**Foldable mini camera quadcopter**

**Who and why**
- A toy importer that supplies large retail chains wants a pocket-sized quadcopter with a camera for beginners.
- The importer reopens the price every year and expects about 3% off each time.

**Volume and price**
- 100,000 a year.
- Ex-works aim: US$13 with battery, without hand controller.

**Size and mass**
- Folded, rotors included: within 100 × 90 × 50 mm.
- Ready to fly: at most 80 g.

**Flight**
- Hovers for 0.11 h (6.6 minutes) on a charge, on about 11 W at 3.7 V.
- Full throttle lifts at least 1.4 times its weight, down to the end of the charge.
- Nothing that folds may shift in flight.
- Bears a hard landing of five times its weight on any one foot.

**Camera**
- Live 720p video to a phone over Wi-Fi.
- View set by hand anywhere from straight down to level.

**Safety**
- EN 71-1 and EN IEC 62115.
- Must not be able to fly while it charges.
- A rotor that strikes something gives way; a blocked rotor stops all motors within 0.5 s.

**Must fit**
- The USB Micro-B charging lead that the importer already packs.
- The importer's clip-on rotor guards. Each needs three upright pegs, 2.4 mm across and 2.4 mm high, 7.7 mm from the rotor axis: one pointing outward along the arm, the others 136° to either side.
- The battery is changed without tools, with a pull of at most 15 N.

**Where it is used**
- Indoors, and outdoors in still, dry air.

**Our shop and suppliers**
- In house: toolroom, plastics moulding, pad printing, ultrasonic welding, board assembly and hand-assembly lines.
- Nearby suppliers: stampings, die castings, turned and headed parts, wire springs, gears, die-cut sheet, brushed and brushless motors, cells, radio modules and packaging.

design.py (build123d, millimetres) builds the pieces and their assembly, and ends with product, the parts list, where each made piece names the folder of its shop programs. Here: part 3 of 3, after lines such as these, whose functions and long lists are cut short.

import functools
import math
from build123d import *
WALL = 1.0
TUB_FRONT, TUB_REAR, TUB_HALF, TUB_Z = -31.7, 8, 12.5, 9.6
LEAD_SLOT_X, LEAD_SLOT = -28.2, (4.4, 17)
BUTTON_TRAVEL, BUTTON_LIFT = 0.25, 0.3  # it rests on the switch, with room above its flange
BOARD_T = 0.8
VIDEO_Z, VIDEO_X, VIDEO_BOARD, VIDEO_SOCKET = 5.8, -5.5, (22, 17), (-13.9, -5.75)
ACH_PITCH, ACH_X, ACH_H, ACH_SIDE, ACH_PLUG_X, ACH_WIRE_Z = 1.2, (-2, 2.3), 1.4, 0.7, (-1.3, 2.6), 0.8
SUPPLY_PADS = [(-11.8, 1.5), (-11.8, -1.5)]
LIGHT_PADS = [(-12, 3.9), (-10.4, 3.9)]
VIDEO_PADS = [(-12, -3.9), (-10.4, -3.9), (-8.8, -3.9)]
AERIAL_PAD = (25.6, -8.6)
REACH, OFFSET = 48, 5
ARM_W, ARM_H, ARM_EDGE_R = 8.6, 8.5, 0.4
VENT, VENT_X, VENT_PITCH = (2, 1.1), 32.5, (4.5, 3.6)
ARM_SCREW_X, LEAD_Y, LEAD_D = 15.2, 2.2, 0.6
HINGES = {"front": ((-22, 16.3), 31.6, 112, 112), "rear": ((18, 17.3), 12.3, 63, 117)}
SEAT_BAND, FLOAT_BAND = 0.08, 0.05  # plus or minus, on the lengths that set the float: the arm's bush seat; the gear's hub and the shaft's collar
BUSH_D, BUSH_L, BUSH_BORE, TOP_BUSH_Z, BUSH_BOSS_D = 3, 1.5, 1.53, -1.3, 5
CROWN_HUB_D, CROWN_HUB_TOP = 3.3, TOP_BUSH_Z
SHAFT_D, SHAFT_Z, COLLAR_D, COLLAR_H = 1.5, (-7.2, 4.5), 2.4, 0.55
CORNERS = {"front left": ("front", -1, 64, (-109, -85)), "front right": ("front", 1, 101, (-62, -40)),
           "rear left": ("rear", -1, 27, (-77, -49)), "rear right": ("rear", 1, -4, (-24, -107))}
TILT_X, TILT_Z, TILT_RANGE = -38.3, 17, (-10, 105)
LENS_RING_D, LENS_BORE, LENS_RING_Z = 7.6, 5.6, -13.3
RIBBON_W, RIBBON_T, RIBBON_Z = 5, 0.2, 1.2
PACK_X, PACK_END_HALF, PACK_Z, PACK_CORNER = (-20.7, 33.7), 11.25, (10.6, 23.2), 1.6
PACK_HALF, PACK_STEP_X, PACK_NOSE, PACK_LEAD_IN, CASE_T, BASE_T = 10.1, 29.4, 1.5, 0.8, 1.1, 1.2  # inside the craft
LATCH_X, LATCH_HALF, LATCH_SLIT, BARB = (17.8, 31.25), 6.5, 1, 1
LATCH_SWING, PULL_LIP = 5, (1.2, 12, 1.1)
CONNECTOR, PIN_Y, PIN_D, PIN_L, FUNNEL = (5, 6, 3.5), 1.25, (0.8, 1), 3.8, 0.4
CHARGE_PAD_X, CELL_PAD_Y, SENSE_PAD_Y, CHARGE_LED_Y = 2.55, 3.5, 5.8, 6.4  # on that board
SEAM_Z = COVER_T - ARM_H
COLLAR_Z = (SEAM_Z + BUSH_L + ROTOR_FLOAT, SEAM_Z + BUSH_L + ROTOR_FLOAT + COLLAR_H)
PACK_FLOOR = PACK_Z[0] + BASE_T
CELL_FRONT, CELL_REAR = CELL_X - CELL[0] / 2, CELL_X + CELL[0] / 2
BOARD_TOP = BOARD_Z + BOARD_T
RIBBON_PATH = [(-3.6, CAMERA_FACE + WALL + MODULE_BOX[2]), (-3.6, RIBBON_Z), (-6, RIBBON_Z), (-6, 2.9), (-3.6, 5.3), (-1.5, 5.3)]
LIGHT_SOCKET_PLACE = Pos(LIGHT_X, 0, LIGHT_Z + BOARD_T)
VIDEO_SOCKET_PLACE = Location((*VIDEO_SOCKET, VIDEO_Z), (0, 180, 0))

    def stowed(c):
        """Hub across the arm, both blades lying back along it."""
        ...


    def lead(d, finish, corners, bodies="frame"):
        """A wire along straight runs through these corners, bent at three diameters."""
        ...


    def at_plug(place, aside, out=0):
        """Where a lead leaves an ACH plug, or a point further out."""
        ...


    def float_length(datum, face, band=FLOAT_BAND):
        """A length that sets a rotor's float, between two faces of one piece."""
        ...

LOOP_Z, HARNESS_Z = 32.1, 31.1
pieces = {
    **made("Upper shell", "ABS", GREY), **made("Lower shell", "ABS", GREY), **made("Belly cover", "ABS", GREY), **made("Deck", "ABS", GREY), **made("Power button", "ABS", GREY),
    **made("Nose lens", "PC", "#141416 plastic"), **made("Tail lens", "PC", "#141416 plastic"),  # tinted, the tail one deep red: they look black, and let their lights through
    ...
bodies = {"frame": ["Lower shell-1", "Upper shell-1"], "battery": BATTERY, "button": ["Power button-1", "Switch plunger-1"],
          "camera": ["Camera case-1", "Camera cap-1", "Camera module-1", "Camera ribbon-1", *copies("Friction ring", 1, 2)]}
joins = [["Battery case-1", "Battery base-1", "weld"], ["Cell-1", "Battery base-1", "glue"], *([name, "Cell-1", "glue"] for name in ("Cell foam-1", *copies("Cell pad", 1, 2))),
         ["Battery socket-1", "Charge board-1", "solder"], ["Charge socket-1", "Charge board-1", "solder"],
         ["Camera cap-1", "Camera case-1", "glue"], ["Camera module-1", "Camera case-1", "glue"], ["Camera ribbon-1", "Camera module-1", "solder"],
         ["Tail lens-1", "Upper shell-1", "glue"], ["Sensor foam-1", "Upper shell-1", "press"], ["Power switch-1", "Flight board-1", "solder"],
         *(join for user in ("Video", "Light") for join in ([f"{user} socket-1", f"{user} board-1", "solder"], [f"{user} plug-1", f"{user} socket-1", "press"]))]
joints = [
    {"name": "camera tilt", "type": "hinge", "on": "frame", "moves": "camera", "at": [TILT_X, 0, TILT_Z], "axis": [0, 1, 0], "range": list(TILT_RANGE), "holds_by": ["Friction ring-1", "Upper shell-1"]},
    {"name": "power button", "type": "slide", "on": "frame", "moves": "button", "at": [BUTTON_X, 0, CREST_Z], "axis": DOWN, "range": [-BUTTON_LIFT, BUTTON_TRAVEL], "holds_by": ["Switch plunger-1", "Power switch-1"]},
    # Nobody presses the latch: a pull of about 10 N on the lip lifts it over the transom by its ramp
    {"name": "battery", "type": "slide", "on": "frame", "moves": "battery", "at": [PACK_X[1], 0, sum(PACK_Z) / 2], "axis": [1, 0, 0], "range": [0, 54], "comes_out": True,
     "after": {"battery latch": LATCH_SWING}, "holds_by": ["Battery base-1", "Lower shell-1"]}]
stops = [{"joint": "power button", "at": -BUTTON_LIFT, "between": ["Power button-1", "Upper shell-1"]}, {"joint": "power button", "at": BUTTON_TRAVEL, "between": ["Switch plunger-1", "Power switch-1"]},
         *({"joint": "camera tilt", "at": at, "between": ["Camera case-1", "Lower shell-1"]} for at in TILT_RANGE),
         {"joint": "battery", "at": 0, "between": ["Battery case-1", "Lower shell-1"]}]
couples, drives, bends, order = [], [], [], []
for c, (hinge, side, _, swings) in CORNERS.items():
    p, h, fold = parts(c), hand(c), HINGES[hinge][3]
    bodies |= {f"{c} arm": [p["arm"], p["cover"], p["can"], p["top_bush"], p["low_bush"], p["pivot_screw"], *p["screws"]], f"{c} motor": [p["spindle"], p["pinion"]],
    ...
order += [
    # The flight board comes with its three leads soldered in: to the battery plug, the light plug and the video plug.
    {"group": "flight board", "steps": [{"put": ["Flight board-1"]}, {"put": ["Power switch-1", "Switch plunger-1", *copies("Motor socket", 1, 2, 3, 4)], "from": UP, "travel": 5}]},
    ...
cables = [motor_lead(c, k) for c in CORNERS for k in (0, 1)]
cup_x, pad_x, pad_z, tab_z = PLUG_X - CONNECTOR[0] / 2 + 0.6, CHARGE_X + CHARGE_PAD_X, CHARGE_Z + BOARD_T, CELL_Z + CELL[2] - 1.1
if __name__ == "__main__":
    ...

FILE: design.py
    for side, colour, (x, y) in zip((1, -1), ("red plastic", "black plastic"), SUPPLY_PADS):
        cables.append(lead(1.1, colour, [(cup_x, side * PIN_Y, PACK_FLOOR + CONNECTOR[2]), (cup_x, side * PIN_Y, HARNESS_Z), (x, y, HARNESS_Z), (x, y, BOARD_TOP)]))
    for d, colour, y in ((1.1, "red", CELL_PAD_Y), (1.1, "black", -CELL_PAD_Y), (LEAD_D, "yellow", SENSE_PAD_Y)):
        cables.append(lead(d, f"{colour} plastic", [(CELL_FRONT, y, tab_z), (pad_x, y, tab_z), (pad_x, y, pad_z)], "battery"))
    for k, (x, y) in enumerate(LIGHT_PADS):
        pin, run = (k - 0.5) * ACH_PITCH, y + 0.7 * k - 0.35
        cables.append(lead(LEAD_D, ("red plastic", "black plastic")[k], [(x, y, BOARD_TOP), (x, run, HARNESS_Z), (-27, run, HARNESS_Z), (-33, pin, HARNESS_Z), at_plug(LIGHT_SOCKET_PLACE, pin, 2.5), at_plug(LIGHT_SOCKET_PLACE, pin)]))
    for k, (x, y) in enumerate(VIDEO_PADS):
        end, run = at_plug(VIDEO_SOCKET_PLACE, (1 - k) * ACH_PITCH), y - 0.65 * (k - 1)
        cables.append(lead(LEAD_D, ("red plastic", "black plastic", "yellow plastic")[k],
                           [(x, y, BOARD_TOP), (x, run, HARNESS_Z), (LEAD_SLOT_X, run, HARNESS_Z), (LEAD_SLOT_X, end[1], TUB_Z - 0.6), (end[0] - 2, *end[1:]), end]))
    video_front, video_top = VIDEO_X - VIDEO_BOARD[0] / 2, VIDEO_Z + BOARD_T
    cables += [
        lead(RIBBON_T, "#c47a1c plastic", [(TILT_X + RIBBON_PATH[-1][0], 0, TILT_Z + RIBBON_PATH[-1][1]), (-38, 0, 22.4), (-39, 0, 26), (-29.6, 0, 26), (-29.6, 0, 9.1), (-19, 0, VIDEO_Z - 0.5), (video_front, 0, VIDEO_Z - 0.5)], ["camera"] * 2 + ["frame"] * 5),
        lead(LEAD_D, "white plastic", [(*AERIAL_PAD, BOARD_TOP), (*AERIAL_PAD, 30.2), (18, -1, 31.5), (1.5, 0, 32.5)]),
        lead(0.8, "black plastic", [(4, 7, video_top), (1.5, 8, 8.4), (-4, 9, 8.4), (-20, 9, 8.7)])]

    spread = {f"{c} blade {k + 1}": -CORNERS[c][3][k] for c in CORNERS for k in (0, 1)}
    packed = {name: value for c in CORNERS for name, value in stowed(c).items()}
    folds = lambda hinge, share: {f"{hinge} {side} fold": share * HINGES[hinge][3] for side in ("left", "right")}
    product = {
        "name": "Foldable mini camera quadcopter", "yearly": 100000, "balances": True,
        "pieces": pieces, "bodies": bodies, "joins": joins, "joints": joints, "stops": stops, "couples": couples, "drives": drives, "bends": bends, "cables": cables, "order": order,
        "limbs": [{"name": "battery latch", "of": "Battery base-1", "box": [[LATCH_X[0], -LATCH_HALF - 0.3, PACK_Z[0] - 1], [LATCH_X[1] + 0.3, LATCH_HALF + 0.3, PACK_FLOOR + 0.2]],
                   "at": [LATCH_X[0], 0, PACK_Z[0] + BASE_T / 2], "axis": [0, -1, 0], "range": [0, LATCH_SWING]}],
        "tolerances": {**{name: float_length([VENT_X, h * (OFFSET + (ARM_W - WALL) / 2), SEAM_Z], [REACH + BUSH_D / 2 - 0.25, h * OFFSET, TOP_BUSH_Z + BUSH_L], SEAT_BAND) for name, h in (("Arm A", 1), ("Arm B", -1))},
                       "Crown gear": float_length([BUSH_D / 2 - 0.4, 0, CROWN_HUB_TOP], [CROWN_HUB_D / 2 - 0.3, 0, COLLAR_Z[1]]),
                       "Rotor shaft": float_length(*([(SHAFT_D + COLLAR_D) / 4, 0, z] for z in COLLAR_Z))},
        "tools": [{"on": "Camera module-1", "at": [TILT_X, 0, TILT_Z + LENS_RING_Z + 0.3], "payload_kg": 0}],
        "show": [{"move": packed, "seconds": 0.6}, {"move": folds("rear", 1), "seconds": 0.7}, {"move": folds("front", 1), "seconds": 0.7}, {"move": folds("front", 0), "seconds": 0.7}, {"move": folds("rear", 0), "seconds": 0.7},
                 {"move": {"camera tilt": 90, "power button": BUTTON_TRAVEL}, "seconds": 0.6}, {"light": True, "seconds": 0.2}, {"move": spread | {"power button": 0}, "seconds": 0.5},
                 {"move": {f"{c} rotor": 1800 for c in CORNERS}, "seconds": 2, "steady": True}],
        "spec": {"grams": 60, "volts": 3.7, "watts": 11, "run_hours": 0.11},
    }
